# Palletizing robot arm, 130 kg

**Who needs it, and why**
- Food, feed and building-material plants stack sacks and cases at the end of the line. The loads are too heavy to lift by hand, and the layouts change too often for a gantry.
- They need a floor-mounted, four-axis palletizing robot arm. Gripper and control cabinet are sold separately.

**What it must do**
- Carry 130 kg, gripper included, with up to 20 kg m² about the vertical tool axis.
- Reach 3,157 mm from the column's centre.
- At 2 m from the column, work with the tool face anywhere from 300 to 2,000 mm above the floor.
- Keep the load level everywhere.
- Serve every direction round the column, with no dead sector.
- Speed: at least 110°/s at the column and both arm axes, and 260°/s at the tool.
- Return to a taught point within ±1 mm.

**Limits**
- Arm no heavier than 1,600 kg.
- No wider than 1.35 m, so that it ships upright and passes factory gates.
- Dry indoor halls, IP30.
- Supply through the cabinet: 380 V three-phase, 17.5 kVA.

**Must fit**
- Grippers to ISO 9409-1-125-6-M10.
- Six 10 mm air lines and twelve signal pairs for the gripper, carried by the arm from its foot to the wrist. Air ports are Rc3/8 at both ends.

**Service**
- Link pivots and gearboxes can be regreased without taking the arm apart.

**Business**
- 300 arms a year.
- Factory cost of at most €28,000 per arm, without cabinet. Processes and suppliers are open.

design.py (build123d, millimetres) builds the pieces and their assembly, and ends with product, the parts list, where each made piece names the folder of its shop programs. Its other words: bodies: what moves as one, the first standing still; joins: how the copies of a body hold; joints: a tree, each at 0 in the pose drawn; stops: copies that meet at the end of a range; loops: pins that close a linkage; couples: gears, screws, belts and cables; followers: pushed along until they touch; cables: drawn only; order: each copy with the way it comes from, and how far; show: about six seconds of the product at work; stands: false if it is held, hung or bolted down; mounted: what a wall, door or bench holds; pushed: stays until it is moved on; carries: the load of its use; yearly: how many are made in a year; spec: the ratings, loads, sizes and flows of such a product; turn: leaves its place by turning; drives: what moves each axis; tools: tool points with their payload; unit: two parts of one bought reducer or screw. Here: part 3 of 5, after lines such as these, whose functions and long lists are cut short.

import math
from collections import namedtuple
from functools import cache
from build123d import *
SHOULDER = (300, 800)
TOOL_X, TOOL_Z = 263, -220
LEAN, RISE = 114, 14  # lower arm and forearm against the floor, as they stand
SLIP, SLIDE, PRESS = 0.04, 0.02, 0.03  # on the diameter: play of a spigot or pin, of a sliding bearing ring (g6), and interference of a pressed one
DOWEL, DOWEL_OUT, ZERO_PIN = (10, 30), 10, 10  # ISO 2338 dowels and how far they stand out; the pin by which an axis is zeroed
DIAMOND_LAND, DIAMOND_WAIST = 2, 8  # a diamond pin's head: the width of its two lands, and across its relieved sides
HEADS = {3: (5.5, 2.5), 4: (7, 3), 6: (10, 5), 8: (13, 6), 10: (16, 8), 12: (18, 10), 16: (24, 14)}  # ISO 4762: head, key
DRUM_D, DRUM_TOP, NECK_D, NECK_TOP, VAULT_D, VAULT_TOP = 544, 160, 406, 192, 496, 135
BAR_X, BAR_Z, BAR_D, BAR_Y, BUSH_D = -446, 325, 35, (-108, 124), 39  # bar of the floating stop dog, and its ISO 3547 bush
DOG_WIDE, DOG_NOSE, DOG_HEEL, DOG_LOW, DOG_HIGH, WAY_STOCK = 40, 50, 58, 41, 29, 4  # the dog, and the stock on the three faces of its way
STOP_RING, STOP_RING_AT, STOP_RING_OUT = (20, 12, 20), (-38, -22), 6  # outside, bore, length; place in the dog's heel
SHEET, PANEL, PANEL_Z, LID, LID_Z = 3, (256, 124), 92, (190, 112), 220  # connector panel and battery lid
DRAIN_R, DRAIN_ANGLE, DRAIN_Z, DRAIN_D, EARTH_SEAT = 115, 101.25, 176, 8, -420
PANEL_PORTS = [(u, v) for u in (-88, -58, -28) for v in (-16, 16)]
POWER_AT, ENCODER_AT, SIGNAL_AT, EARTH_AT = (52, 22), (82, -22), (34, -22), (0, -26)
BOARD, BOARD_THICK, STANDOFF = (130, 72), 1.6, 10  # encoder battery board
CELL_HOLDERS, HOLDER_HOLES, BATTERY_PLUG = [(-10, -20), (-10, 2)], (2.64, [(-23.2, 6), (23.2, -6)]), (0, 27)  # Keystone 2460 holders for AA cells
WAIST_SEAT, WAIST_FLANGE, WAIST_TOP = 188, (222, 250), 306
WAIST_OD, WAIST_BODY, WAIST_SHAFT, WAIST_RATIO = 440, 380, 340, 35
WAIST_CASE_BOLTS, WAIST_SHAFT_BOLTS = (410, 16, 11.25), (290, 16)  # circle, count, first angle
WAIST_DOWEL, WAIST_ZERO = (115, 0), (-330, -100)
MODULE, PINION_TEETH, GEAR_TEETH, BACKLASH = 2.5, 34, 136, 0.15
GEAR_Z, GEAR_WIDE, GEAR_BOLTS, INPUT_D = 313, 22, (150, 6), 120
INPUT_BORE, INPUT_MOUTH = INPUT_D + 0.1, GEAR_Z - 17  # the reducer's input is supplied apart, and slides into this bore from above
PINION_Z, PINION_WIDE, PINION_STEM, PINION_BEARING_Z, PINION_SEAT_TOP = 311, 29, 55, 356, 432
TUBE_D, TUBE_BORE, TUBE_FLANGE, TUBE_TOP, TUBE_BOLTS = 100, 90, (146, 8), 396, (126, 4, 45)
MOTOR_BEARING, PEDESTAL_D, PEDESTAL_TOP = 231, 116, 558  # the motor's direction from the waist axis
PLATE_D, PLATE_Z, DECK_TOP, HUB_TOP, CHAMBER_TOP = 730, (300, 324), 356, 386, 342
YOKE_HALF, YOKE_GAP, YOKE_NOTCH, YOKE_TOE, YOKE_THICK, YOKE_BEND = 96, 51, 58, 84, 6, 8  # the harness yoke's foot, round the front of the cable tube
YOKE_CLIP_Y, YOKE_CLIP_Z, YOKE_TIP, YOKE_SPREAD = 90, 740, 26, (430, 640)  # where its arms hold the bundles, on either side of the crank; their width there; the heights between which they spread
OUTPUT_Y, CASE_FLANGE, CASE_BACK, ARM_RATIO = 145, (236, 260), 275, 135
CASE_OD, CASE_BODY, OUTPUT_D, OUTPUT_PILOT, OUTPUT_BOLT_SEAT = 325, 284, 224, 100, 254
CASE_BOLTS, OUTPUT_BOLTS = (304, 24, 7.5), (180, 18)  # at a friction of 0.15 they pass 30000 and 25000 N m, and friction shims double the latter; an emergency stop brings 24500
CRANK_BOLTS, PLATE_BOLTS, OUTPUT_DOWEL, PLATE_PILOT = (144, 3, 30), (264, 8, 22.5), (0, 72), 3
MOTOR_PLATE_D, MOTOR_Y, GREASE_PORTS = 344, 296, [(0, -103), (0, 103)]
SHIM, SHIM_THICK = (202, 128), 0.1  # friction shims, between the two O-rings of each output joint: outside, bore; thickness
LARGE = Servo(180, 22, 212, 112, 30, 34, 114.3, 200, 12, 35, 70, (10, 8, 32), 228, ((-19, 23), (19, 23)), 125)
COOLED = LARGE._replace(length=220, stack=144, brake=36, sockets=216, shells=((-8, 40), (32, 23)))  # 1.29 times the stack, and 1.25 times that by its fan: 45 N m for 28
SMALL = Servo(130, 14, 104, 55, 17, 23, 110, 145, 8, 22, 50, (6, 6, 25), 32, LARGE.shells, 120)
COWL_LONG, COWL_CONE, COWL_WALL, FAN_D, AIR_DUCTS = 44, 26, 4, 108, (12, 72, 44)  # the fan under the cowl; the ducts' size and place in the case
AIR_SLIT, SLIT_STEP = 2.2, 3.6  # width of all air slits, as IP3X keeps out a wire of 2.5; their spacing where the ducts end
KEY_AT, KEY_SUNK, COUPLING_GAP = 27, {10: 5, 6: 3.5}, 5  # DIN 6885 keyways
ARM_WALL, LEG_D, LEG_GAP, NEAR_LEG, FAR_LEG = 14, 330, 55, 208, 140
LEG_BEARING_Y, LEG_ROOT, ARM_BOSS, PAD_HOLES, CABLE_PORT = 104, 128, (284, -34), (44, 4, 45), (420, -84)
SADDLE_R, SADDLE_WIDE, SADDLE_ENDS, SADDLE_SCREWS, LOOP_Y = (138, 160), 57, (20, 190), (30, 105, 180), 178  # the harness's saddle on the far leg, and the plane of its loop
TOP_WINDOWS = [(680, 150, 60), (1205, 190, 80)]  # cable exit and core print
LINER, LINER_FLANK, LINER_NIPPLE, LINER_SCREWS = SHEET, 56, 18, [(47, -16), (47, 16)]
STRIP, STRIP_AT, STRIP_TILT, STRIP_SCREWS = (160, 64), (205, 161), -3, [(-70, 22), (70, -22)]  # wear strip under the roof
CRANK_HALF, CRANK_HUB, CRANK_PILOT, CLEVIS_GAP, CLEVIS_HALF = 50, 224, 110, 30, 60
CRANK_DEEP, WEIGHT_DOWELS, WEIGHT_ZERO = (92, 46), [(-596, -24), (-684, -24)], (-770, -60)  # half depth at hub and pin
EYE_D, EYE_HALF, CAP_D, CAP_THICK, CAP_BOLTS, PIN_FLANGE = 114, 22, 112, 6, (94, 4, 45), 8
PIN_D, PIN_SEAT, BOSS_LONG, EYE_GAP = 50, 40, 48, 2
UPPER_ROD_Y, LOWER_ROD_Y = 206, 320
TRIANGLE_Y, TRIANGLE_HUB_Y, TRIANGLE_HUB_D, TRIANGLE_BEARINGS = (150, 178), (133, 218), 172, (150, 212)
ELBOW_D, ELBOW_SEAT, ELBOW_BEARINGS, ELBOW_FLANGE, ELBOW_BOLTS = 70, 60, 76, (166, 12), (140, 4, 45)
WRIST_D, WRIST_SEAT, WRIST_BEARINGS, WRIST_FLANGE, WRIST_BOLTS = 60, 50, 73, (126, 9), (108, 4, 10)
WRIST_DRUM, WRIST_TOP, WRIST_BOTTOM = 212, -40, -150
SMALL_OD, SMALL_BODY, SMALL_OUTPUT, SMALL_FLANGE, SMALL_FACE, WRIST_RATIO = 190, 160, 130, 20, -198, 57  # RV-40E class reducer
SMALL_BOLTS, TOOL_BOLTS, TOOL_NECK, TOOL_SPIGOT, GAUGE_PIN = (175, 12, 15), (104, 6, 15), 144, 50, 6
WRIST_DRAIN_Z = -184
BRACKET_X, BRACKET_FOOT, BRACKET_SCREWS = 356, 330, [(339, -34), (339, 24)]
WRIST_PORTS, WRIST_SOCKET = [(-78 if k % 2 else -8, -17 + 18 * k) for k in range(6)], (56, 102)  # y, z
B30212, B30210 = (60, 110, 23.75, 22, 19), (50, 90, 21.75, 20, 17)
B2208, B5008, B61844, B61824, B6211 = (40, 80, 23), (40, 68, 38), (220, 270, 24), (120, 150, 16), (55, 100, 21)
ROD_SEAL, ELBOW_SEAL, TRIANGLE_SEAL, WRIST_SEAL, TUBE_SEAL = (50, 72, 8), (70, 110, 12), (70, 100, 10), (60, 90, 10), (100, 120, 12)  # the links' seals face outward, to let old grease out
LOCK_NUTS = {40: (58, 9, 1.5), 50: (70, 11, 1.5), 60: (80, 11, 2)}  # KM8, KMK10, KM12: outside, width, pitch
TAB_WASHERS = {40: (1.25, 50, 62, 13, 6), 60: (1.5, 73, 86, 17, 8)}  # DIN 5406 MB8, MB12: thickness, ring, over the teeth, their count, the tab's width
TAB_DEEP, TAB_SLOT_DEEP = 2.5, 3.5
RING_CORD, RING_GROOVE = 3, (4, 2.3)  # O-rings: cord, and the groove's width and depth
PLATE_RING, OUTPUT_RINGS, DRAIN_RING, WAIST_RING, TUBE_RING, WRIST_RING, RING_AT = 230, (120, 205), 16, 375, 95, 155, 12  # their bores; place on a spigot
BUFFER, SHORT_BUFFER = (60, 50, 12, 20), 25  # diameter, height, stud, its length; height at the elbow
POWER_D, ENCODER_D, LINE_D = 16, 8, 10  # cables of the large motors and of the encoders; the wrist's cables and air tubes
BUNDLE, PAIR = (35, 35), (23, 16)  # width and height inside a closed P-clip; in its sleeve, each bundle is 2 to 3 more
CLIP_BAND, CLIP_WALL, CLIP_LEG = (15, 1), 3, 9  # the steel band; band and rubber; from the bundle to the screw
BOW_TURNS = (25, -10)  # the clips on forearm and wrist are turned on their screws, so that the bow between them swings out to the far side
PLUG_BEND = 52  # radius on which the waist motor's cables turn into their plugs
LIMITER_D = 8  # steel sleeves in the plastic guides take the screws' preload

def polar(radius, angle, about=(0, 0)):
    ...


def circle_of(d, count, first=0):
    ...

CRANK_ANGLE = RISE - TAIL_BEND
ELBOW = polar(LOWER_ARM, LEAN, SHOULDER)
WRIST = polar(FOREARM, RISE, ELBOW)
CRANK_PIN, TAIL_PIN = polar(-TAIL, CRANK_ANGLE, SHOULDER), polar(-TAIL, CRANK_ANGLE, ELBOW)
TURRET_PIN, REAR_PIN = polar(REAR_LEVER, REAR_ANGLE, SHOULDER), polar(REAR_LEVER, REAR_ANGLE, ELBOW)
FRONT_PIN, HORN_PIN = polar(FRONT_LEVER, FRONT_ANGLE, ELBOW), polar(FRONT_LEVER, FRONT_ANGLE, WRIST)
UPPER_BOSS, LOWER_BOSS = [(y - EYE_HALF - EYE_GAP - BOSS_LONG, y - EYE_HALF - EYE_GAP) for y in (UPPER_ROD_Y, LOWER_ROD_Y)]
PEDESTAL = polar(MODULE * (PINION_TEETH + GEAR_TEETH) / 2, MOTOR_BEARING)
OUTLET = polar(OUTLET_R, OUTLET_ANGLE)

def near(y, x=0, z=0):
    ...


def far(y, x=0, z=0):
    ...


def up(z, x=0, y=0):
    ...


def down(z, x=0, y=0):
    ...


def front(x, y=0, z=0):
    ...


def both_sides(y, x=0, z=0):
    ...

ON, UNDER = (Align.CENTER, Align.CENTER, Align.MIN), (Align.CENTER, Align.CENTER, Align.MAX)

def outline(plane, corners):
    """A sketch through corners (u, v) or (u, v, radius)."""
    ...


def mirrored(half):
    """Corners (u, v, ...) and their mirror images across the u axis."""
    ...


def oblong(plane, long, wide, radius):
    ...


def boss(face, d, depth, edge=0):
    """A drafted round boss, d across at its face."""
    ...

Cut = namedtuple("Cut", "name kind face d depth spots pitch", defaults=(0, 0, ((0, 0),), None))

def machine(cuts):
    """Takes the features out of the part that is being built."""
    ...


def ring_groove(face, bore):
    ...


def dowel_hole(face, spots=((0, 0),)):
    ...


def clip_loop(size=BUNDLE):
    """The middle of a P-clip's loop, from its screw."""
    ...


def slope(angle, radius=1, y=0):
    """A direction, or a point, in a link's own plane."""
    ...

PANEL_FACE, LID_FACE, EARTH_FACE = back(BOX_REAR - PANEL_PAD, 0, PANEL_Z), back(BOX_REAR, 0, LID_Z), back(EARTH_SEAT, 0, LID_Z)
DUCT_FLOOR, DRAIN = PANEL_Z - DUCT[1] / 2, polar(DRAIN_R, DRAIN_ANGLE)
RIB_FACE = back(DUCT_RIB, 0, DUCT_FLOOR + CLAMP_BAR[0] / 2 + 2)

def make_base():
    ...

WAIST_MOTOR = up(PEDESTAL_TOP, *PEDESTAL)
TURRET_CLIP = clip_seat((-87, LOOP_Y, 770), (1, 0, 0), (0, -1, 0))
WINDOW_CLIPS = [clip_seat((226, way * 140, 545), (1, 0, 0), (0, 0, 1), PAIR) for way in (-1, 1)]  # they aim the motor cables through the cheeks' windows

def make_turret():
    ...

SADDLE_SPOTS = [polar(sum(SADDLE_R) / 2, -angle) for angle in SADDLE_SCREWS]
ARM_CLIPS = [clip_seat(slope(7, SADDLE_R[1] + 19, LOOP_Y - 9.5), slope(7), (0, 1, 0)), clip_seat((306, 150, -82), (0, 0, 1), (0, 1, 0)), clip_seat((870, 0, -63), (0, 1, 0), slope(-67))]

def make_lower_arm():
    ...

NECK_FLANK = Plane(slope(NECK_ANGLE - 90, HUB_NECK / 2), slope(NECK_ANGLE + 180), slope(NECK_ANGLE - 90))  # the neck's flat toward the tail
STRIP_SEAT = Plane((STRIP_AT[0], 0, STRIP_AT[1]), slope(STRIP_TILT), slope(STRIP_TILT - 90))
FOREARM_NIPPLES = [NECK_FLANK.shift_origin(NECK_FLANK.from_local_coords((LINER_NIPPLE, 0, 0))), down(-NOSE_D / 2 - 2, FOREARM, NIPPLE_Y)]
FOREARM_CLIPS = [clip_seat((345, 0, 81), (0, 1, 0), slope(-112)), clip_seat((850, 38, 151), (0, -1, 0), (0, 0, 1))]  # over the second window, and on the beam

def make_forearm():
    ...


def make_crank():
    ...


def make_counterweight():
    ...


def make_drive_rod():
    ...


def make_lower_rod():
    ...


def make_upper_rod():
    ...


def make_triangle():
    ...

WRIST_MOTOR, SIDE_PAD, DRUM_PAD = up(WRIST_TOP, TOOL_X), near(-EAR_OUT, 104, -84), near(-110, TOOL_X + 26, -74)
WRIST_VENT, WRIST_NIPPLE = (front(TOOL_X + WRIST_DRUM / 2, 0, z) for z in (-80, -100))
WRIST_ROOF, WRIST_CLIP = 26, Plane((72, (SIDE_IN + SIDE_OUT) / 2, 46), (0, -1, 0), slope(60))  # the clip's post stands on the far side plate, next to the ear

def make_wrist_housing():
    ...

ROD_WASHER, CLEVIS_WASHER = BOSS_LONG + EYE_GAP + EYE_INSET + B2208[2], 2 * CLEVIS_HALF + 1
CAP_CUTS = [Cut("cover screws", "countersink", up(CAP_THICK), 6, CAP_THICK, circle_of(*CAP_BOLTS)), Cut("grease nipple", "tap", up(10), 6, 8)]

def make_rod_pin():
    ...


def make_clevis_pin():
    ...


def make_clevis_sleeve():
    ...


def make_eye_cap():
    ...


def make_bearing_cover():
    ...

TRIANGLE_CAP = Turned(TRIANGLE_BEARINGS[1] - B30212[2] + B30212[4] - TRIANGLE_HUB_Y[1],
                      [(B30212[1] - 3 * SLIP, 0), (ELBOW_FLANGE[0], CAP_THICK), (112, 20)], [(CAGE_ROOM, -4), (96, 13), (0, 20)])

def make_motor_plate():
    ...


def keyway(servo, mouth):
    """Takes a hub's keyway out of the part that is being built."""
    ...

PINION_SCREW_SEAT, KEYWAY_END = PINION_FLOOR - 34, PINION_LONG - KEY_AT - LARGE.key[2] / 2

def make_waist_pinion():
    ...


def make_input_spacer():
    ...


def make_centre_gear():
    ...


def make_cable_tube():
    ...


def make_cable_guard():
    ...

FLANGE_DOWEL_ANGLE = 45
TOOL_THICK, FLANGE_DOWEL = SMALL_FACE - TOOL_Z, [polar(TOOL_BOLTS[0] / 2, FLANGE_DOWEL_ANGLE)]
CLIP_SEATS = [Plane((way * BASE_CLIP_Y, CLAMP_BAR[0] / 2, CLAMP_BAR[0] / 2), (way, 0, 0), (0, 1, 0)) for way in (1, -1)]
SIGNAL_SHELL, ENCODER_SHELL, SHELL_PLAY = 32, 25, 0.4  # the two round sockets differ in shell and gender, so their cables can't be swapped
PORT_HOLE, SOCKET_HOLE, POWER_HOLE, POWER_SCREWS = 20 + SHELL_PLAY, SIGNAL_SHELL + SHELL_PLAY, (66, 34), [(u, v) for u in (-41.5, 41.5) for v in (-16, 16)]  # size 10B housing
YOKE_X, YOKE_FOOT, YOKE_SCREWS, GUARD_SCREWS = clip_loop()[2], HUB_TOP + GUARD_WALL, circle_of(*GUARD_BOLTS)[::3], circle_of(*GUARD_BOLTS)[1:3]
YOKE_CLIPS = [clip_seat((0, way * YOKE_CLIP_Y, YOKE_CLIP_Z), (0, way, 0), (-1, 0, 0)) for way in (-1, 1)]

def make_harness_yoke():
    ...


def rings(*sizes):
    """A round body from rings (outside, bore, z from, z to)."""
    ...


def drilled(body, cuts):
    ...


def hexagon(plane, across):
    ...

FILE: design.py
# Servo motors: the flange lies on z = 0, the shaft points to -z
def servo_section(servo, z):
    a, b = servo.side / 2, servo.side / 2 - servo.notch
    corner = ((b + 8, b), (b + 8, b + 8), (b, b + 8)) if servo is LARGE else ((b, b),)  # the waist motor has a rib in each corner
    return outline(up(z), [(*tuple(Vector(u, v).rotate(Axis.Z, 90 * k))[:2], 3) for k in range(4) for u, v in ((a, b), *corner, (b, a))])


def servo_sockets(servo):
    return [near(-servo.side / 2 - 8, x, servo.sockets) for x, _ in servo.shells]


def servo_inside(servo):
    """Bore of the case, and where the stator begins and ends."""
    return round(0.82 * servo.side), servo.flange + 4, servo.flange + 4 + servo.stack


def make_servo_case(servo):
    with BuildPart() as case:
        extrude(oblong(up(0), servo.side, servo.side, 10), servo.flange)
        extrude(servo_section(servo, servo.flange), servo.length - servo.flange)
        with PolarLocations(servo.side / 2, 4), Locations(*[(0, k * servo.side / 4.4, servo.flange + 6) for k in (-1, 1)]):  # grooves along the sides
            Box(5, 5, servo.length, align=ON, mode=Mode.SUBTRACT)
        Cylinder((servo.spigot - SLIDE) / 2, 4, align=UNDER)
        extrude(oblong(near(-servo.side / 2 - 8, 0, servo.sockets - 4), 2 * servo.shells[1][0] + 34, 52, 4), -8)
        add([socket * rings((d, d - 9, 0, 12)) for socket, (_, d) in zip(servo_sockets(servo), servo.shells)])
        extrude(oblong(front(servo.side / 2, 0, servo.length / 2), 34, 26, 2), 3)  # rating plate
        add(rings((servo_inside(servo)[0], 0, servo.flange, servo.length - 10), (servo.shaft + 0.06, 0, -5, servo.length)), mode=Mode.SUBTRACT)
        machine([Cut("screws", "drill", up(servo.flange), 1.125 * servo.bolt, servo.flange, circle_of(servo.circle, 4, 45))])
        if servo is COOLED:  # the fan's air runs along the stator and leaves in the corners, behind the flange
            d, u, v = AIR_DUCTS
            with PolarLocations(0, 4):
                with Locations(*[(u, way * v, servo.flange + 12) for way in (-1, 1)]):
                    Cylinder(d / 2, servo.length, align=ON, mode=Mode.SUBTRACT)
                with Locations(*[(u + k * SLIT_STEP, way * (v + d), servo.flange + 28) for way in (-1, 1) for k in (-1, 0, 1)]):
                    Box(AIR_SLIT, 2 * d, 2 * d, mode=Mode.SUBTRACT)
    return case.part


def make_servo_stator(servo):
    bore, z0, z1 = servo_inside(servo)
    return rings((bore, 0.6 * bore, z0, z1))


def make_servo_brake(servo):
    return rings((0.9 * servo_inside(servo)[0], servo.shaft + 1, servo.length - 10 - servo.brake, servo.length - 10))


def make_servo_encoder(servo):
    return rings((56, 9, servo.length, servo.length + 20), (56, 0, servo.length + 20, servo.length + 26))


def make_servo_rotor(servo):
    bore, z0, z1 = servo_inside(servo)
    with BuildPart() as rotor:
        add(rings((servo.shaft - SLIP, 0, -servo.reach, servo.length - 1), (0.6 * bore - 2, 0, z0 + 2, z1 - 2), (8, 0, 0, servo.length + 18)))
        add(key_seat(servo) * make_key(servo), mode=Mode.SUBTRACT)
        machine(shaft_thread(servo))
    return rotor.part


def shaft_thread(servo):
    return [Cut("end screw", "tap", down(-servo.reach), 6 if servo is SMALL else 8, 20)]


def key_seat(servo):
    return Plane((servo.shaft / 2 - KEY_SUNK[servo.key[0]], 0, -KEY_AT), (0, 0, 1), (1, 0, 0)).location


def make_key(servo):
    wide, high, long = servo.key
    with BuildPart() as key:
        with BuildSketch():
            SlotOverall(long, wide)
        extrude(amount=high)
    return key.part


COWL_TOP = COOLED.length + COWL_LONG


def make_fan_cowl():
    with BuildPart() as cowl:
        extrude(servo_section(COOLED, COOLED.length), COWL_LONG)
        revolve(outline(Plane.XZ, [(0, COWL_TOP), (78, COWL_TOP), (36, COWL_TOP + COWL_CONE), (34, COWL_TOP + COWL_CONE + 6, 3), (0, COWL_TOP + COWL_CONE + 6)]), Axis.Z)
        extrude(servo_section(COOLED._replace(side=COOLED.side - 2 * COWL_WALL), COOLED.length), COWL_LONG - COWL_WALL, mode=Mode.SUBTRACT)
        with Locations(up(COWL_TOP - COWL_WALL)):
            Cone(72, 36, COWL_CONE, align=ON, mode=Mode.SUBTRACT)
        with Locations(up(COWL_TOP - 8)), PolarLocations(58, 55, -63, 55 * 17 / 3):
            Box(38, AIR_SLIT, 40, align=ON, mode=Mode.SUBTRACT)
        add(boss(up(COWL_TOP + 14, 0, -66), 12, 13, 2))  # the head of the screw that holds it
    return cowl.part


def make_fan():
    with BuildPart() as fan:
        add(rings((48, 0, COOLED.length + 29, COWL_TOP + COWL_CONE - COWL_WALL)))
        with Locations(up(COOLED.length + 39)), PolarLocations(FAN_D / 4, 7):
            Box(FAN_D / 2 - 4, 26, 1.5, rotation=(35, 0, 0))
    return fan.part


def make_encoder_cover(servo, square, d, high):
    with BuildPart() as cover:
        extrude(servo_section(servo, servo.length), square)
        add(boss(up(servo.length + high), d, high - 1, 8))
        add([boss(up(servo.length + square + 6, *spot), 9, 7, 1) for spot in circle_of(round(1.16 * d), 4, 45)])  # heads of its screws
        add(rings((d - 10, 0, servo.length, servo.length + high - 5)), mode=Mode.SUBTRACT)
    return cover.part


def make_wrist_motor_cover():
    with BuildPart() as cover:
        add(make_encoder_cover(SMALL, 10, 88, 64))
        extrude(oblong(front(40, 0, SMALL.length + 42), 30, 22, 4), 14)  # the encoder's terminal cap
    return cover.part


PLUG_SIZES = {23: (1, 28, 44, 28), 40: (1.5, 46, 68, 36)}  # by thread: its pitch, the shell, its length, and the knee of an angled one


def make_motor_plug(d):
    _, shell, long, _ = PLUG_SIZES[d]
    return rings((shell, d, 1, 13), (shell, 0, 13, 22), (shell - 4, 0, 22, long - 8), (shell - 8, 0, long - 8, long))


def make_angled_plug(d):
    _, shell, long, knee = PLUG_SIZES[d]
    with BuildPart() as plug:
        add(rings((shell, d, 1, 13), (shell, 0, 13, knee + shell / 2)))
        add(near(0, 0, knee) * rings((round(0.85 * shell), 0, 0, long - 8), (round(0.7 * shell), 0, long - 8, long)))
    return plug.part


WAIST_CASE_HOLES = [Cut("case screws", "drill", down(WAIST_FLANGE[0]), 17.5, 28, circle_of(*WAIST_CASE_BOLTS))]
WAIST_SHAFT_HOLES = [Cut("base", "tap", down(WAIST_SEAT), 16, 33, circle_of(*WAIST_SHAFT_BOLTS)), Cut("tube", "tap", down(WAIST_SEAT), 6, 15, circle_of(*TUBE_BOLTS)),
                     Cut("pilot", "seat", down(WAIST_SEAT), TUBE_D, 5), dowel_hole(down(WAIST_SEAT, *WAIST_DOWEL)), Cut("drain", "drill", down(WAIST_SEAT, *DRAIN), DRAIN_D, GEAR_Z - WAIST_SEAT),
                     Cut("input's lead-in", "seat", up(INPUT_MOUTH), INPUT_BORE, 5)]
WAIST_INPUT_HOLES = [Cut("gear", "tap", up(GEAR_Z), 8, 16, circle_of(*GEAR_BOLTS))]
ARM_CASE_HOLES = [Cut("cheek", "drill", up(CASE_FLANGE[1]), 13, 24, circle_of(*CASE_BOLTS)), Cut("plate", "tap", up(CASE_BACK), 8, 15, circle_of(*PLATE_BOLTS))]
ARM_OUTPUT_HOLES = [Cut("heads", "drill", up(CASE_BACK), 26, CASE_BACK - OUTPUT_BOLT_SEAT, circle_of(*OUTPUT_BOLTS)),
                    Cut("screws", "drill", up(OUTPUT_BOLT_SEAT), 17.5, OUTPUT_BOLT_SEAT - OUTPUT_Y, circle_of(*OUTPUT_BOLTS)), Cut("pilot", "seat", down(OUTPUT_Y), OUTPUT_PILOT, 5),
                    dowel_hole(down(OUTPUT_Y, *OUTPUT_DOWEL)), Cut("grease way", "drill", up(CASE_BACK), DRAIN_D, CASE_BACK - OUTPUT_Y, [OUTLET])]
WRIST_DRAIN = front(SMALL_BODY / 2, 0, WRIST_DRAIN_Z)  # under the gears, over the output seal
SMALL_CASE_HOLES = [Cut("case screws", "drill", down(WRIST_BOTTOM - SMALL_FLANGE), 9, SMALL_FLANGE, circle_of(*SMALL_BOLTS)),
                    Cut("drain", "tap", WRIST_DRAIN, 10, (SMALL_BODY - SMALL_OUTPUT) / 2, pitch=1)]
SMALL_OUTPUT_HOLES = [Cut("flange", "tap", down(SMALL_FACE), 10, 17, circle_of(*TOOL_BOLTS)), Cut("pilot", "seat", down(SMALL_FACE), TOOL_SPIGOT, 5),
                      dowel_hole(down(SMALL_FACE), FLANGE_DOWEL), Cut("grease way", "drill", WRIST_DRAIN, 6, SMALL_BODY / 2),
                      Cut("grease way", "drill", up(WRIST_BOTTOM), 2 * DRAIN_D, WRIST_BOTTOM - WRIST_DRAIN_Z + 4)]
ARM_INPUT_LONG, SMALL_INPUT_LONG = 134, 110


def spigot_groove(d, shoulder):
    """The O-ring groove round a case's spigot."""
    return rings((d, d - 2 * RING_GROOVE[1], shoulder + RING_AT - RING_GROOVE[0] / 2, shoulder + RING_AT + RING_GROOVE[0] / 2))


def main_bearings(play):
    """The waist's two rows of balls"""
    return [rings((WAIST_SHAFT + 16 + 2 * play, WAIST_SHAFT - 16, z - 8 - play, z + 8 + play)) for z in (212, 280)]


def make_waist_reducer_case():
    with BuildPart() as case:
        add(rings((WAIST_BODY - 0.1, WAIST_SHAFT, NECK_TOP + 3, WAIST_TOP), (WAIST_OD, WAIST_SHAFT, *WAIST_FLANGE)))
        add([*main_bearings(SLIP), spigot_groove(WAIST_BODY, WAIST_FLANGE[1])], mode=Mode.SUBTRACT)
        machine(WAIST_CASE_HOLES)
    return case.part


def make_waist_reducer_shaft():
    with BuildPart() as shaft:
        add(rings((WAIST_SHAFT - 0.1, TUBE_D, WAIST_SEAT, 228), (WAIST_SHAFT - 0.1, INPUT_BORE, 228, INPUT_MOUTH)))
        add(main_bearings(0))
        machine(WAIST_SHAFT_HOLES)
    return shaft.part


def make_waist_reducer_input():
    return drilled(rings((INPUT_D + PRESS, TUBE_D + 4, 229, CHAMBER_TOP + 20), (170, INPUT_D, GEAR_Z - 16, GEAR_Z)), WAIST_INPUT_HOLES)


def make_arm_reducer_case():
    return drilled(rings((CASE_BODY - 0.1, OUTPUT_D, OUTPUT_Y + 7, CASE_BACK), (CASE_OD, OUTPUT_D, *CASE_FLANGE)), ARM_CASE_HOLES)


def make_arm_reducer_output():
    with BuildPart() as output:
        add(rings((OUTPUT_D - 0.1, OUTPUT_PILOT, OUTPUT_Y, 158), (OUTPUT_D - 0.1, 37, 158, 210), (OUTPUT_D - 0.1, 60, 210, CASE_BACK - PLATE_PILOT - 2)))
        machine(ARM_OUTPUT_HOLES + [ring_groove(down(OUTPUT_Y), bore) for bore in OUTPUT_RINGS])
    return output.part


def make_input_gear(servo, hub, stem, long):
    screw = shaft_thread(servo)[0].d + 1
    with BuildPart() as gear:
        add(rings((hub, servo.shaft, -servo.reach, -COUPLING_GAP), (hub, screw, -servo.reach - 10, -servo.reach), (stem, screw, -long, -servo.reach - 10)))
        keyway(servo, -COUPLING_GAP)
    return gear.part


def make_wrist_reducer_case():
    with BuildPart() as case:
        add(rings((SMALL_BODY - 0.1, SMALL_OUTPUT, SMALL_FACE + 2, WRIST_BOTTOM + 20), (SMALL_BODY - 0.1, 148, SMALL_FACE - 10, SMALL_FACE + 2),
                  (SMALL_OD, SMALL_OUTPUT, WRIST_BOTTOM - SMALL_FLANGE, WRIST_BOTTOM)))
        add(spigot_groove(SMALL_BODY, WRIST_BOTTOM), mode=Mode.SUBTRACT)
        machine(SMALL_CASE_HOLES)
    return case.part


def make_wrist_reducer_output():
    with BuildPart() as output:
        add(rings((146, TOOL_SPIGOT, SMALL_FACE, SMALL_FACE + 1.5), (SMALL_OUTPUT - 0.1, TOOL_SPIGOT, SMALL_FACE, SMALL_FACE + 6),
                  (SMALL_OUTPUT - 0.1, 0, SMALL_FACE + 6, -165), (SMALL_OUTPUT - 0.1, 29, -165, WRIST_BOTTOM + 22)))
        add(rings((SMALL_OUTPUT, SMALL_OUTPUT - DRAIN_D, WRIST_DRAIN_Z - DRAIN_D / 2, WRIST_DRAIN_Z + DRAIN_D / 2)), mode=Mode.SUBTRACT)  # the main bearing's room leads round to the drain
        machine(SMALL_OUTPUT_HOLES)
    return output.part


# Bearings, seals and fasteners
def bearing_ring(size, seat, play):
    """A ring from its seat to the crown of the balls or rollers, which stay with the inner ring."""
    bore, outside, wide = size
    rim, crown = (bore + outside) / 4 + (outside - bore) / 10 + play, (outside - bore) / 16
    with BuildPart() as ring:
        revolve(outline(Plane.XZ, [(seat / 2, 0, 1.1), (rim, 0), (rim, 0.2 * wide), (rim + crown, 0.3 * wide), (rim + crown, 0.7 * wide), (rim, 0.8 * wide),
                                   (rim, wide), (seat / 2, wide, 1.1)]), Axis.Z)
    return ring.part


def make_outer_ring(size):
    return bearing_ring(size, size[1], 0.03)


def make_inner_ring(size):
    return bearing_ring(size, size[0], 0)


def make_drive_inner_ring():
    """With the groove and the hole that take the grease from the pin."""
    bore, outside, wide = B5008
    with BuildPart() as ring:
        add(make_inner_ring(B5008))
        add(rings((bore + 2, 0, wide / 2 - 2, wide / 2 + 2)), mode=Mode.SUBTRACT)
        machine([Cut("grease way", "drill", far(outside / 2, 0, wide / 2), 3, outside / 2)])
    return ring.part


def raceway(size, z):
    """A taper roller bearing's outer raceway at z; the inner ring's back lies on z = 0."""
    return size[1] / 2 - 3.5 - (z - size[2] + size[4]) * math.tan(math.radians(15))


def make_taper_cup(size):
    _, outside, wide, _, cup = size
    with BuildPart() as ring:
        revolve(outline(Plane.XZ, [(raceway(size, wide - cup), wide - cup), (outside / 2, wide - cup), (outside / 2, wide, 1.5), (raceway(size, wide), wide)]), Axis.Z)
    return ring.part


def make_taper_cone(size):
    bore, _, _, cone, _ = size
    with BuildPart() as ring:
        revolve(outline(Plane.XZ, [(bore / 2, 0, 1.5), (bore / 2 + 10, 0), (bore / 2 + 10, 5), (raceway(size, 5) - 0.03, 5), (raceway(size, cone - 2) - 0.03, cone - 2),
                                   (bore / 2 + 7, cone - 2), (bore / 2 + 7, cone), (bore / 2, cone)]), Axis.Z)
    return ring.part


def make_seal(size):
    r, outside, wide = size[0] / 2, size[1] / 2, size[2]
    with BuildPart() as seal:
        revolve(outline(Plane.XZ, [(r + 2, 0), (outside, 0), (outside, wide), (outside - 2.5, wide), (outside - 2.5, 2.5), (r + 3, 2.5), (r + 3, wide - 0.5),
                                   (r + 1.8, wide - 0.5), (r - 0.1, 0.7 * wide)]), Axis.Z)
    return seal.part


def make_o_ring(bore):
    with BuildPart() as ring:
        Torus((bore + RING_CORD) / 2, RING_CORD / 2)
    return ring.part


def make_lock_nut(d):
    outside, wide, _ = LOCK_NUTS[d]
    with BuildPart() as nut:
        add(rings((outside, d, 0, wide)))
        with PolarLocations(outside / 2, 4):
            Box(6, 7, wide, align=ON, mode=Mode.SUBTRACT)
    return nut.part


def make_tab_washer(d):
    thick, ring, over, teeth, tab = TAB_WASHERS[d]
    bent = LOCK_NUTS[d][0] / 2 - 2.5
    with BuildPart() as washer:
        with BuildSketch():
            Circle(ring / 2)
            with Locations(*[Rot(0, 0, 360 * k / teeth) for k in range(1, teeth)]):
                Rectangle(over / 2, 5.5, align=(Align.MIN, Align.CENTER))
            Circle(d / 2 + 0.1, mode=Mode.SUBTRACT)
            with Locations((d / 2, 0)):
                Rectangle(2 * TAB_DEEP, tab)
        extrude(amount=thick)
        # one tooth is bent into the nut's slot, from the open end
        extrude(outline(Plane.XZ, [(d / 2, 0), (bent + thick, 0), (bent + thick, 6), (bent, 6), (bent, thick), (d / 2, thick)]), 5.5 / 2, both=True)
    return washer.part


def make_cap_screw(d, long):
    head, key = HEADS[d]
    with BuildPart() as screw:
        revolve(outline(Plane.XZ, [(0, -long), (d / 2 - 0.6, -long), (d / 2, 0.6 - long), (d / 2, 0), (head / 2, 0), (head / 2, 0.9 * d), (0.44 * head, d), (0, d)]), Axis.Z)
        extrude(hexagon(up(d), key), -0.55 * d, mode=Mode.SUBTRACT)
    return screw.part


def make_countersunk_screw(d, long):
    with BuildPart() as screw:
        revolve(outline(Plane.XZ, [(0, -long), (d / 2 - 0.6, -long), (d / 2, 0.6 - long), (d / 2, -0.62 * d), (1.12 * d, 0), (0, 0)]), Axis.Z)
        extrude(hexagon(up(0), HEADS[d][1] - 1), -0.45 * d, mode=Mode.SUBTRACT)
    return screw.part


def make_socket_plug(d, long, key):
    with BuildPart() as plug:
        Cylinder(d / 2, long, align=UNDER)
        extrude(hexagon(up(0), key), -min(long / 2, 5), mode=Mode.SUBTRACT)
    return plug.part


def make_drain_plug():
    with BuildPart() as plug:
        add(rings((10, 0, -7, 1)))
        extrude(hexagon(up(1), 7), 4.5)
    return plug.part


def make_dowel():
    with BuildPart() as dowel:
        Cylinder(DOWEL[0] / 2, DOWEL[1], align=ON)
        chamfer(dowel.edges().filter_by(GeomType.CIRCLE), 1)
    return dowel.part


def make_diamond_pin():
    """It clocks a piece that a pilot or a round dowel centres. Its lands bear along y; along x, toward that centre, its hole may lie 0.1 off either way"""
    head, half = up(DOWEL[1] - DOWEL_OUT), (DOWEL[0] - SLIP) / 2
    land = math.sqrt(half ** 2 - (DIAMOND_LAND / 2) ** 2)
    with BuildPart() as pin:
        Cylinder(DOWEL[0] / 2, DOWEL[1] - DOWEL_OUT, align=ON)
        with Locations(head):
            Cylinder(half, DOWEL_OUT, align=ON)
        circles = pin.edges().filter_by(GeomType.CIRCLE).sort_by(Axis.Z)
        chamfer([circles[0], circles[-1]], 1)
        relief = [(DIAMOND_WAIST / 2, 0), *mirrored([(DIAMOND_LAND / 2, land), (DIAMOND_LAND / 2, DOWEL[0]), (DOWEL[0], DOWEL[0])])]
        for angle in (0, 180):
            extrude(outline(head.rotated((0, 0, angle)), relief), DOWEL_OUT, dir=(0, 0, 1), mode=Mode.SUBTRACT)
    return pin.part

def make_grease_nipple():
    with BuildPart() as nipple:
        revolve(outline(Plane.XZ, [(0, -5.5), (3, -5.5), (3, 3), (2.4, 4), (2.4, 6), (3.25, 7.5), (2.2, 10.5), (0, 10.5)]), Axis.Z)
        extrude(hexagon(up(0), 7), 3)
        Hole(1)
    return nipple.part


def make_eye_bolt():
    with BuildPart() as bolt:
        add(rings((20, 0, -30, 0)))
        Cone(20, 13, 14, align=ON)
        with Locations(near(0, 0, 35)):
            Torus(28, 8)
    return bolt.part


def make_buffer(high):
    with BuildPart() as buffer:
        revolve(outline(Plane.XZ, [(0, -BUFFER[3]), (BUFFER[2] / 2, -BUFFER[3]), (BUFFER[2] / 2, 0), (BUFFER[0] / 2, 0), (BUFFER[0] / 2 - 2, high, 4), (0, high)]), Axis.Z)
    return buffer.part


def make_stop_ring():
    outside, bore, long = STOP_RING
    return rings((outside + 0.4, bore, STOP_RING_OUT - long, STOP_RING_OUT))


def make_limiter():
    return rings((LIMITER_D + 2 * PRESS, 6.4, 0, SHEET))


def make_friction_shim():
    """One set of holes suits all three joints."""
    face = up(SHIM_THICK)
    return drilled(rings((*SHIM, 0, SHIM_THICK)), [
        Cut("output screws", "drill", face, 17.5, SHIM_THICK, circle_of(*OUTPUT_BOLTS)), Cut("locating pin", "drill", face, DOWEL[0] + 1, SHIM_THICK, [OUTPUT_DOWEL]),
        Cut("crank screws and grease outlet", "drill", face, DRAIN_D + 1, SHIM_THICK, [*circle_of(*CRANK_BOLTS), OUTLET])])


def make_dog_bush():
    return rings((BUSH_D + 2 * PRESS, BAR_D + SLIP, -DOG_WIDE / 2, DOG_WIDE / 2))


def make_edge_grommet():
    return rings((TUBE_D + 4, TUBE_BORE - 4, 0, 3), (TUBE_D + 4, TUBE_D - 0.6, -6, 0), (TUBE_BORE + 0.6, TUBE_BORE - 4, -6, 0))


R38, UNION_MOUTH = 16.662, 14  # R3/8 air port


def make_air_union(elbow):
    with BuildPart() as union:
        extrude(hexagon(down(-SHEET), 22), 4)
        add(rings((20, 0, -21, UNION_MOUTH)))
        if elbow:
            add(front(0, 0, -15) * rings((13, 0, 0, 18)))
        add(rings((R38, 0, UNION_MOUTH - 10.5, UNION_MOUTH)), mode=Mode.SUBTRACT)
    return union.part


def make_round_socket(shell, pins=()):
    with BuildPart() as socket:
        add(rings((shell + 6, 0, -SHEET - 3, -SHEET), (shell, shell - 5, 3, 14), (shell, 0, -14, 3)))
        with Locations((0, shell / 2 - 3, 3)):  # key
            Box(3, 3, 10, align=ON)
        for pin in pins:
            with Locations((*pin, 3)):
                Cylinder(0.5, 7, align=ON)
    return socket.part


def make_power_socket():
    with BuildPart() as socket:
        extrude(oblong(up(0), 93, 42, 4), 4)
        extrude(oblong(up(4), 72, 42, 4), 22)
        extrude(oblong(up(10), 66, 36, 2), 16, mode=Mode.SUBTRACT)
        extrude(oblong(up(0), POWER_HOLE[0] - 2, POWER_HOLE[1] - 2, 3), -14)
        machine([Cut("screws", "drill", up(4), 4.5, 4, POWER_SCREWS)])
    return socket.part


def make_hexagon_nut(d, across, high):
    with BuildPart() as nut:
        extrude(hexagon(up(0), across), high)
        Hole(d / 2)
    return nut.part


LUG_MOUTH = (24, 0, 3.5)


def make_earth_lug():
    with BuildPart() as lug:
        Cylinder(6, 1, align=ON)
        extrude(oblong(up(0, 8), 12, 4, 1), 1)
        add(front(0, 0, LUG_MOUTH[2]) * rings((6.5, 4, 9, LUG_MOUTH[0])))
        Hole(3.2)
    return lug.part


def make_clip(size):
    """Closed, with its rubber lining; round two cables it draws up oval."""
    (x, _, z), (wide, thick) = clip_loop(size), CLIP_BAND
    with BuildPart() as clip:
        extrude(oblong(up(0, x / 2 + 4), 8 - x, wide, 3), 2 * thick)
        for wall, mode in ((CLIP_WALL, Mode.ADD), (0, Mode.SUBTRACT)):
            with BuildSketch(far(0, x, z)):
                SlotOverall(size[0] + 2 * wall, size[1] + 2 * wall) if size[0] > size[1] else Circle(size[0] / 2 + wall)
            extrude(amount=wide / 2 + 1, both=True, mode=mode)
        Cylinder(3.2, 2 * thick, align=ON, mode=Mode.SUBTRACT)
    return clip.part


# Where the links stand
def link(at, angle=0):
    return Pos(at[0], 0, at[1]) * Rot(0, -angle, 0)


def on(place, face, spots=((0, 0),)):
    return [place * face.location * Pos(*spot) for spot in spots]


def at(place, face):
    return place * face.location


def pinned(place, face, spot=(0, 0)):
    """Where a pin stands that is pressed into a face, with its x on the line from the face's middle."""
    return at(place, face.offset(DOWEL_OUT - DOWEL[1])) * Pos(*spot) * Rot(0, 0, math.degrees(math.atan2(spot[1], spot[0])))


FLOOR = Location()
ARM_AT, FOREARM_AT, CRANK_AT = link(SHOULDER, LEAN), link(ELBOW, RISE), link(SHOULDER, CRANK_ANGLE)
ELBOW_AT, TRIANGLE_AT, WRIST_AT = link(ELBOW, LEAN), link(ELBOW), link(WRIST)
TOOL_AT = WRIST_AT * Pos(TOOL_X, 0)
DRIVES = [side.location for side in both_sides(0, *SHOULDER)]  # shoulder, elbow
ARM_MOTORS = [DRIVES[0] * Pos(0, 0, MOTOR_Y), DRIVES[1] * Pos(0, 0, MOTOR_Y) * Rot(0, 0, 180)]
WAIST_MOTOR_AT, WAIST_ROTOR_AT = WAIST_MOTOR.location * Rot(0, 0, 90), WAIST_MOTOR.location * Rot(0, 0, MOTOR_BEARING + 180)
GEAR_AT = Rot(0, 0, MOTOR_BEARING + 180 / GEAR_TEETH)
WRIST_MOTOR_AT = at(WRIST_AT, WRIST_MOTOR) * Rot(0, 0, -90)
PANEL_AT, LID_AT, BRACKET_AT = PANEL_FACE.offset(SHEET).location, LID_FACE.location, at(WRIST_AT, front(BRACKET_X))
# The six rod eyes: at crank, tail, turret, triangle (rear, front) and horn
EYES = [at(link(pin, angle), far(y)) for pin, angle, y in ((CRANK_PIN, LEAN, 0), (TAIL_PIN, LEAN, 0), (TURRET_PIN, LEAN, LOWER_ROD_Y), (REAR_PIN, LEAN, LOWER_ROD_Y),
                                                          (FRONT_PIN, RISE, UPPER_ROD_Y), (HORN_PIN, RISE, UPPER_ROD_Y))]
PINS = [at(link(pin, angle), far(y)) for pin, angle, y in ((CRANK_PIN, CRANK_ANGLE, -CLEVIS_HALF), (TAIL_PIN, RISE, -CLEVIS_HALF), (TURRET_PIN, 0, LOWER_BOSS[0]),
                                                          (REAR_PIN, 0, LOWER_BOSS[0]), (FRONT_PIN, 0, UPPER_BOSS[0]), (HORN_PIN, 0, UPPER_BOSS[0]))]
ELBOW_CONES = [at(ELBOW_AT, face) for face in (far(-ELBOW_BEARINGS), near(ELBOW_BEARINGS), far(TRIANGLE_BEARINGS[0]), near(TRIANGLE_BEARINGS[1]))]
WRIST_CONES = [at(WRIST_AT, face) for face in (far(-WRIST_BEARINGS), near(WRIST_BEARINGS))]
SERVOS = [(WAIST_MOTOR_AT, LARGE), *((motor, COOLED) for motor in ARM_MOTORS), (WRIST_MOTOR_AT, SMALL)]
PLUGS = [at(motor, socket) for motor, servo in SERVOS for socket in servo_sockets(servo)]
PIN_WASHERS = [at(pin, up(CLEVIS_WASHER if k < 2 else ROD_WASHER)) for k, pin in enumerate(PINS)]
DOG_AT, SADDLE_AT = near(0, BAR_X, BAR_Z).location, at(ARM_AT, far(FAR_LEG))
LIMITERS = on(FOREARM_AT, NECK_FLANK, LINER_SCREWS) + on(FOREARM_AT, STRIP_SEAT, STRIP_SCREWS) + on(SADDLE_AT, up(0), SADDLE_SPOTS)
BASE_PORTS, TOOL_PORTS = [PANEL_AT * Pos(*spot) for spot in PANEL_PORTS], [BRACKET_AT * Pos(*spot) for spot in WRIST_PORTS]
SOCKETS = [PANEL_AT * Pos(*ENCODER_AT), PANEL_AT * Pos(*SIGNAL_AT), BRACKET_AT * Pos(*WRIST_SOCKET)]
BASE_CLIPS = [at(RIB_FACE.location, seat) for seat in CLIP_SEATS]
BOW_CLIPS = [Plane(seat.location * Rot(0, 0, turn)) for seat, turn in zip((FOREARM_CLIPS[1], WRIST_CLIP), BOW_TURNS)]
CLIPS = [*BASE_CLIPS, *(at(place, seat) for place, seats in ((FLOOR, [*YOKE_CLIPS, TURRET_CLIP]), (ARM_AT, ARM_CLIPS), (FOREARM_AT, [FOREARM_CLIPS[0], BOW_CLIPS[0]]),
                                                            (FLOOR, WINDOW_CLIPS), (WRIST_AT, BOW_CLIPS[1:])) for seat in seats)]
EARTH_LUGS = [*(at(PANEL_AT, down(-SHEET - k, *EARTH_AT)) * Rot(0, 0, -55 - 50 * k) for k in (0, 1)), EARTH_FACE.location * Rot(0, 0, -90)]
NIPPLES = [*(at(pin, down(0)) for pin in PINS[:2]), *(at(eye, CAP_CUTS[-1].face.offset(EYE_HALF)) for eye in EYES[2:]),
           at(TRIANGLE_AT, far(TRIANGLE_HUB_Y[1] + TRIANGLE_CAP.outside[-1][1])), *(at(FOREARM_AT, seat) for seat in FOREARM_NIPPLES), at(WRIST_AT, WRIST_NIPPLE)]
DIAMOND_PINS = [pinned(FLOOR, up(WAIST_SEAT), WAIST_DOWEL), pinned(ARM_AT, near(-OUTPUT_Y), OUTPUT_DOWEL),
                pinned(CRANK_AT, far(OUTPUT_Y), OUTPUT_DOWEL), pinned(CRANK_AT, near(CRANK_HALF), (OUTPUT_DOWEL[0], -OUTPUT_DOWEL[1])),
                pinned(CRANK_AT, far(CLEVIS_HALF, *WEIGHT_DOWELS[1])), pinned(TOOL_AT, up(SMALL_FACE), polar(TOOL_BOLTS[0] / 2, -FLANGE_DOWEL_ANGLE))]
SUNK = 0.02  # of its diameter, a countersunk head lies under the face


# The harness: stations are a body, its place, a point and the direction there
def station(body, place, point, way):
    return [body, (place * Pos(*point)).position, ((place * Pos(*way)).position - place.position).normalized()]


def in_plane(body, place, *points):
    """Stations from x, y, z and the slope in the link's own plane."""
    return [station(body, place, point, slope(angle)) for *point, angle in points]


def clipped(body, place, seat, way, size=BUNDLE):
    return station(body, at(place, seat), clip_loop(size), (0, way, 0))


def bundled(stations, across, through, side=Vector(0, 1, 0)):
    """One strand of a bundle that follows the stations without twisting; at the last one, across is measured along side."""
    strand, after = [], stations[-1][2]
    for body, point, way in stations[::-1]:
        side, after = side - (way + after) * side.dot(way) / (1 + way.dot(after)), way
        side = (side - way * side.dot(way)).normalized()
        strand.append([body, point + side * across + way.cross(side) * through, way])
    return strand[::-1]


def from_panel(u, v, deep):
    return [station("base", PANEL_AT, (u, v, -deep), (0, 0, -1))]


def through_waist(k):
    """The motor bundle (0) or the trunk (1), from its clip in the base to its clip on the yoke. It turns freely in the tube and its grommet,
    so the whole upright run, from the bend under the tube to the yoke's tip, takes the waist's twist."""
    y = (2 * k - 1) * (YOKE_X + 0.5)
    return [station("base", BASE_CLIPS[k], clip_loop(), (0, 1 - 2 * k, 0)), *in_plane("base", FLOOR, (-100, y, 88, 0), (0, y, WAIST_SEAT, 90), (0, y, TUBE_TOP, 90)),
            clipped("turret", FLOOR, YOKE_CLIPS[k], 1 - 2 * k)]


def arch(start, x, y):
    """A half circle on the turret, which rises from start and comes down at x, y."""
    half = (Vector(x, y, start.Z) - start) / 2
    return in_plane("turret", Plane(start + half, half, (0, 0, 1)).location, *((*slope(angle, half.length), angle - 90) for angle in (135, 90, 45, 0)))


def into_plug(body, k):
    _, _, long, knee = PLUG_SIZES[SERVOS[k // 2][1].shells[k % 2][1]]
    return [station(body, PLUGS[k], *(((0, -long, knee), (0, 1, 0)) if 2 <= k < 6 else ((0, 0, long), (0, 0, -1))))]


# Power and encoder cable of shoulder and elbow: where each comes down from the yoke, and a point and direction on its way to the pair's clip
MOTOR_WAYS = [[((116, -106), (155, -50, 635), (2, 1, -3)), ((110, -134), (130, -60, 590), (1, 0, -1))],
              [((116, -78), (130, -20, 580), (2, 3, -2)), ((100, -80), (115, -20, 560), (2, 7, -5))]]


def motor_cable(axis, encoder):
    """To the waist (0), shoulder (1) or elbow (2) motor; in the bundle the thin cables lie between the thick ones."""
    strand = bundled(through_waist(0), *polar(13.6 if encoder else 9.3, 180 + 120 * axis - 60 * encoder), Vector(1, 0, 0))
    end, side = into_plug("turret", 2 * axis + encoder), 1 if axis == 2 else -1
    top, tip = strand[-1][1], end[0][1]
    if axis == 0:  # on upward, over the others, and down into the plug
        crest = Vector(top.X, top.Y, tip.Z + PLUG_BEND)
        way = [station("turret", FLOOR, crest, (0, 0, 1)), *arch(crest, tip.X + PLUG_BEND, tip.Y), *in_plane("turret", Pos(tip.X, 0, crest.Z), (*slope(-45, PLUG_BEND, tip.Y), -135))]
    else:  # over the yoke and down behind the arm's foot, side by side through the pair's clip, and on through the cheek's window without touching it
        x, y, z = clipped("turret", FLOOR, WINDOW_CLIPS[axis - 1], side, PAIR)[1]
        fall, sweep, heading = MOTOR_WAYS[axis - 1][encoder]
        way = [*arch(top, *fall), station("turret", FLOOR, sweep, heading),
               *(station("turret", FLOOR, (x + (-POWER_D if encoder else ENCODER_D) / 2, reach, z), (0, side, 0)) for reach in (y, side * 260))]
    return [*(encoder_pin(axis) if encoder else power_pin(axis)), *strand, *way, *end]


def power_pin(axis):
    return from_panel(POWER_AT[0] + 23 - POWER_D * axis, POWER_AT[1], 14)


def encoder_pin(axis):
    return from_panel(*polar(8, 90 * axis, ENCODER_AT), 14)


TRUNK = [*through_waist(1), *in_plane("turret", FLOOR, (0, YOKE_CLIP_Y, 778, 90)), station("turret", FLOOR, (-42, 134, 838), (-1, 1, 0)),
         # Shoulder: 960 mm hang in a U, 240 wide, and wind onto the saddle as the arm leans forward; least radius 83
         clipped("turret", FLOOR, TURRET_CLIP, -1),
         *in_plane("turret", FLOOR, *((x, LOOP_Y, z, angle) for x, z, angle in ((-97, 650, -94), (-82, 533, -65), (9, 462, -7), (112, 510, 55), (139, 625, 92), (121, 800, 90)))),
         *in_plane("lower arm", ARM_AT, (*slope(36, SADDLE_R[1] + 19, LOOP_Y), -54)), clipped("lower arm", ARM_AT, ARM_CLIPS[0], 1),
         clipped("lower arm", ARM_AT, ARM_CLIPS[1], 1), station("lower arm", ARM_AT, (CABLE_PORT[0], 102, CABLE_PORT[1]), (1, -0.9, 0)),
         *in_plane("lower arm", ARM_AT, (640, 0, -72, 0), (770, 0, -78, 0)),
         # Elbow: a bow of 730 mm, which its two clips aim, rolls off the hub's liner into the fork and the forearm as they fold; least radius 81
         clipped("lower arm", ARM_AT, ARM_CLIPS[2], 1), *in_plane("lower arm", ARM_AT, (1030, 0, -18, -2), (1190, 0, -64, -17)),
         *in_plane("forearm", FOREARM_AT, (80, 0, 80, 66), (176, 0, 141, 2)), clipped("forearm", FOREARM_AT, FOREARM_CLIPS[0], 1),
         *in_plane("forearm", FOREARM_AT, (440, 0, 65, 0), (TOP_WINDOWS[0][0], 0, 132, 28)),
         # Wrist: a bow of 700 mm swings out over the forearm's far edge as the forearm drops; least radius 112
         clipped("forearm", FOREARM_AT, BOW_CLIPS[0], 1), clipped("wrist", WRIST_AT, BOW_CLIPS[1], 1),
         # Beyond the wrist's clip the lines lie still; they cross the far side plate, and part
         station("wrist", WRIST_AT, (138, 118, 49), (6, -8, -1))]
TRUNK_RING = 13  # eight lines lie round the signal cable
# Power and encoder cable of the wrist motor: points and directions on their way from the wrist's clip to their plugs
WRIST_WAYS = [[((109, 118, 44), (1, -3, -4)), ((110, 37, -3), (6, -8, -3))], [((102, 97, 14), (-3, -8, -6)), ((104, 10, -4), (5, -8, -2))]]


def wrist_motor_cable(k):
    """It leaves the sleeve's tied end just after the wrist's clip."""
    return [*bundled(TRUNK, *polar(TRUNK_RING, 135 + 45 * k))[:-1], *(station("wrist", WRIST_AT, *s) for s in WRIST_WAYS[k]), *into_plug("wrist", 6 + k)]


def air_line(k):
    y, z = WRIST_PORTS[k]
    round_motor = [*(((*polar(40, angle, (BRACKET_X - 55, 38)), z), (*polar(1, angle - 90), 0)) for angle in (90, 45, 0)), ((BRACKET_X - 15, y + 18, z), (0, -1, 0))]
    return [*from_panel(*PANEL_PORTS[k], 21), *bundled(TRUNK, *polar(TRUNK_RING, 45 * (k - 3))),
            *in_plane("wrist", WRIST_AT, (196 + 13 * k, 77, 18 * k - 3, -9 - 5 * k)), *(station("wrist", WRIST_AT, *s) for s in round_motor)]


CABLES = [
    *[(POWER_D, motor_cable(axis, False)) for axis in range(3)], *[(ENCODER_D, motor_cable(axis, True)) for axis in range(3)],
    (LINE_D, [*power_pin(3), *wrist_motor_cable(0)]), (ENCODER_D, [*encoder_pin(3), *wrist_motor_cable(1)]),
    (LINE_D, [*from_panel(*SIGNAL_AT, 14), *TRUNK, station("wrist", WRIST_AT, (166, 66, 51), (7, -7, 3)), *in_plane("wrist", WRIST_AT, (253, *WRIST_SOCKET, 0)),
              station("wrist", SOCKETS[2], (0, 0, -14), (0, 0, 1))]),
    *[(LINE_D, air_line(k)) for k in range(6)],
    (4, [station("base", at(LID_AT, down(-STANDOFF)), (*BATTERY_PLUG, BOARD_THICK), (0, 0, 1)), station("base", FLOOR, (-450, -50, 130), (0, -0.5, -1)),
         station("base", SOCKETS[0], (0, 0, -14), (0, 0, 1))]),
    (4, [*from_panel(POWER_AT[0], POWER_AT[1] - 12, 14), station("base", EARTH_LUGS[0], LUG_MOUTH, (-1, 0, 0))]),
    (4, [station("base", EARTH_LUGS[1], LUG_MOUTH, (1, 0, 0)), station("base", FLOOR, (-480, 0, 116), (1, 0, 0.4)), station("base", EARTH_LUGS[2], LUG_MOUTH, (-1, 0, 0))]),
]

if __name__ == "__main__":
    screw, flush = cache(make_cap_screw), cache(make_countersunk_screw)
    cooled_case, cooled_stator, cooled_brake, cooled_encoder, cooled_rotor = (make(COOLED) for make in (make_servo_case, make_servo_stator, make_servo_brake, make_servo_encoder, make_servo_rotor))
    fan_cowl, fan, large_key, arm_input = make_fan_cowl(), make_fan(), make_key(LARGE), make_input_gear(LARGE, 55, 36, ARM_INPUT_LONG)
    arm_case, arm_output, motor_plate = make_arm_reducer_case(), make_arm_reducer_output(), make_motor_plate()
    power_plug, angled_plug = (make_angled_plug(d) for _, d in COOLED.shells)
    limiter, friction_shim = make_limiter(), make_friction_shim()
    motor_plug, pin_washer, harness_clip, pair_clip = make_motor_plug(LARGE.shells[0][1]), make_tab_washer(PIN_SEAT), make_clip(BUNDLE), make_clip(PAIR)
    plate_ring, motor_ring, inner_ring, outer_ring = (make_o_ring(bore) for bore in (PLATE_RING, LARGE.ring, *OUTPUT_RINGS))
    short_pin, clevis_pin, clevis_sleeve, eye_cap, bearing_cover = make_rod_pin(), make_clevis_pin(), make_clevis_sleeve(), make_eye_cap(), make_bearing_cover()
    eye_outer, eye_inner, eye_seal, pin_nut = make_outer_ring(B2208), make_inner_ring(B2208), make_seal(ROD_SEAL), make_lock_nut(PIN_SEAT)
    drive_outer, drive_inner, nipple, diamond_pin, earth_lug = make_outer_ring(B5008), make_drive_inner_ring(), make_grease_nipple(), make_diamond_pin(), make_earth_lug()
    elbow_cup, elbow_cone, elbow_seal = make_taper_cup(B30212), make_taper_cone(B30212), make_seal(ELBOW_SEAL)
    wrist_cup, wrist_cone, wrist_seal = make_taper_cup(B30210), make_taper_cone(B30210), make_seal(WRIST_SEAL)
    buffer, short_buffer, stop_ring, grease_plug, air_plug = make_buffer(BUFFER[1]), make_buffer(SHORT_BUFFER), make_stop_ring(), make_socket_plug(10, 8, 5), make_socket_plug(R38, 10, 8)
    straight_union, elbow_union, round_socket, standoff = make_air_union(False), make_air_union(True), make_round_socket(SIGNAL_SHELL), make_hexagon_nut(3, 5.5, STANDOFF)
    union_nut, socket_nut, panel_nut = make_hexagon_nut(20, 24, 3), make_hexagon_nut(SIGNAL_SHELL, 36, 4), make_hexagon_nut(4, 7, 3.2)
    assembly = Compound(children=[
        FLOOR * make_base(),  # Base-1
        FLOOR * make_turret(),  # Turret-1
        ARM_AT * make_lower_arm(),  # Lower arm-1
        FOREARM_AT * make_forearm(),  # Forearm-1
        CRANK_AT * make_crank(),  # Crank-1
        CRANK_AT * make_counterweight(),  # Counterweight-1
        link(CRANK_PIN, LEAN) * make_drive_rod(),  # Drive rod-1
        link(TURRET_PIN, LEAN) * Pos(0, LOWER_ROD_Y) * make_lower_rod(),  # Lower levelling rod-1
        link(FRONT_PIN, RISE) * Pos(0, UPPER_ROD_Y) * make_upper_rod(),  # Upper levelling rod-1
        TRIANGLE_AT * make_triangle(),  # Triangle-1
        WRIST_AT * make_wrist_housing(),  # Wrist housing-1

        FLOOR * make_waist_reducer_case(),  # Waist reducer case-1
        FLOOR * make_waist_reducer_shaft(),  # Waist reducer shaft-1
        GEAR_AT * make_waist_reducer_input(),  # Waist reducer input-1
        Pos(0, 0, WAIST_FLANGE[1] + RING_AT) * make_o_ring(WAIST_RING),  # Waist O-ring-1
        Pos(*DRAIN, WAIST_SEAT - RING_GROOVE[1] / 2) * make_o_ring(DRAIN_RING),  # Drain O-ring-1
        *[place * screw(16, 55) for place in on(FLOOR, down(WAIST_FLANGE[0]), circle_of(*WAIST_CASE_BOLTS))],  # Waist case screw
        *[place * screw(16, 80) for place in on(FLOOR, down(VAULT_TOP + 2), circle_of(*WAIST_SHAFT_BOLTS))],  # Waist shaft screw
        at(GEAR_AT, up(GEAR_Z)) * make_centre_gear(),  # Centre gear-1
        *[place * screw(8, 25) for place in on(GEAR_AT, up(GEAR_Z + GEAR_WIDE - 9), circle_of(*GEAR_BOLTS))],  # Gear screw
        Pos(0, 0, GEAR_Z + GEAR_WIDE) * make_input_spacer(),  # Input spacer-1
        Pos(0, 0, CHAMBER_TOP + 2) * make_outer_ring(B61824),  # Input bearing outer-1
        Pos(0, 0, CHAMBER_TOP + 2) * make_inner_ring(B61824),  # Input bearing inner-1
        Pos(0, 0, WAIST_SEAT) * make_cable_tube(),  # Cable tube-1
        Pos(0, 0, WAIST_SEAT + RING_AT) * make_o_ring(TUBE_RING),  # Tube O-ring-1
        Pos(0, 0, TUBE_TOP) * make_edge_grommet(),  # Edge grommet-1
        *[place * screw(6, 20) for place in on(FLOOR, down(WAIST_SEAT - TUBE_FLANGE[1]), circle_of(*TUBE_BOLTS))],  # Tube screw
        at(FLOOR, down(HUB_TOP)) * make_seal(TUBE_SEAL),  # Tube seal-1

        Pos(0, 0, HUB_TOP) * make_cable_guard(),  # Cable guard-1
        FLOOR * make_harness_yoke(),  # Harness yoke-1
        *[place * screw(6, 16) for place in on(FLOOR, up(YOKE_FOOT + YOKE_THICK), YOKE_SCREWS)],  # Yoke screw
        *[place * screw(6, 12) for place in on(FLOOR, up(YOKE_FOOT), GUARD_SCREWS)],  # Sheet screw
        at(WAIST_ROTOR_AT, up(PINION_Z - PEDESTAL_TOP)) * make_waist_pinion(),  # Waist pinion-1
        at(FLOOR, down(PINION_Z + PINION_SCREW_SEAT, *PEDESTAL)) * screw(8, 50),  # Pinion screw-1
        Pos(*PEDESTAL, PINION_BEARING_Z) * make_outer_ring(B6211),  # Pinion bearing outer-1
        Pos(*PEDESTAL, PINION_BEARING_Z) * make_inner_ring(B6211),  # Pinion bearing inner-1
        WAIST_MOTOR_AT * make_servo_case(LARGE),  # Waist motor case-1
        WAIST_MOTOR_AT * make_servo_stator(LARGE),  # Waist motor stator-1
        WAIST_MOTOR_AT * make_servo_brake(LARGE),  # Waist motor brake-1
        WAIST_MOTOR_AT * make_servo_encoder(LARGE),  # Waist motor encoder-1
        WAIST_MOTOR_AT * make_encoder_cover(LARGE, 32, 120, 66),  # Waist motor cover-1
        WAIST_ROTOR_AT * make_servo_rotor(LARGE),  # Waist motor rotor-1
        *[motor * key_seat(LARGE) * large_key for motor in (WAIST_ROTOR_AT, *ARM_MOTORS)],  # Motor key
        *[at(motor, up(-RING_GROOVE[1] / 2)) * motor_ring for motor in (WAIST_MOTOR_AT, *ARM_MOTORS)],  # Motor O-ring
        *[place * screw(12, 35) for motor in (WAIST_MOTOR_AT, *ARM_MOTORS) for place in on(motor, up(LARGE.flange), circle_of(LARGE.circle, 4, 45))],  # Motor screw

        *[drive * arm_case for drive in DRIVES],  # Arm reducer case
        *[at(place, side) * arm_output for place, side in zip((ARM_AT, CRANK_AT), both_sides(0))],  # Arm reducer output
        *[at(place, side) * inner_ring for place, side in zip((ARM_AT, CRANK_AT), both_sides(OUTPUT_Y + RING_GROOVE[1] / 2))],  # Face O-ring
        *[at(place, side) * outer_ring for place, side in zip((ARM_AT, CRANK_AT), both_sides(OUTPUT_Y + RING_GROOVE[1] / 2))],  # Output O-ring
        at(CRANK_AT, far(CRANK_HALF - RING_GROOVE[1] / 2)) * inner_ring,  # Face O-ring-3
        at(CRANK_AT, far(CRANK_HALF - RING_GROOVE[1] / 2)) * outer_ring,  # Output O-ring-3
        *[at(place, face) * friction_shim for place, face in ((ARM_AT, near(SHIM_THICK - OUTPUT_Y)), (CRANK_AT, far(CRANK_HALF)), (CRANK_AT, far(OUTPUT_Y - SHIM_THICK)))],  # Friction shim
        *[motor * arm_input for motor in ARM_MOTORS],  # Arm input gear
        *[at(motor, down(-ARM_INPUT_LONG)) * screw(8, 80) for motor in ARM_MOTORS],  # Input screw
        *[place * screw(12, 45) for drive in DRIVES for place in on(drive, up(CASE_FLANGE[1]), circle_of(*CASE_BOLTS))],  # Case screw
        *[place * screw(16, 140) for place in on(ARM_AT, near(-OUTPUT_BOLT_SEAT), circle_of(*OUTPUT_BOLTS))],  # Output screw
        *[place * screw(16, 240) for place in on(CRANK_AT, far(OUTPUT_BOLT_SEAT), circle_of(*OUTPUT_BOLTS))],  # Through screw
        *[at(drive, up(CASE_BACK)) * motor_plate for drive in DRIVES],  # Motor plate
        *[at(drive, up(CASE_BACK + RING_GROOVE[1] / 2)) * plate_ring for drive in DRIVES],  # Plate O-ring
        *[place * screw(8, 25) for drive in DRIVES for place in on(drive, up(MOTOR_Y - 9), circle_of(*PLATE_BOLTS))],  # Plate screw
        *[place * grease_plug for drive in DRIVES for place in on(drive, up(MOTOR_Y), GREASE_PORTS)],  # Grease plug
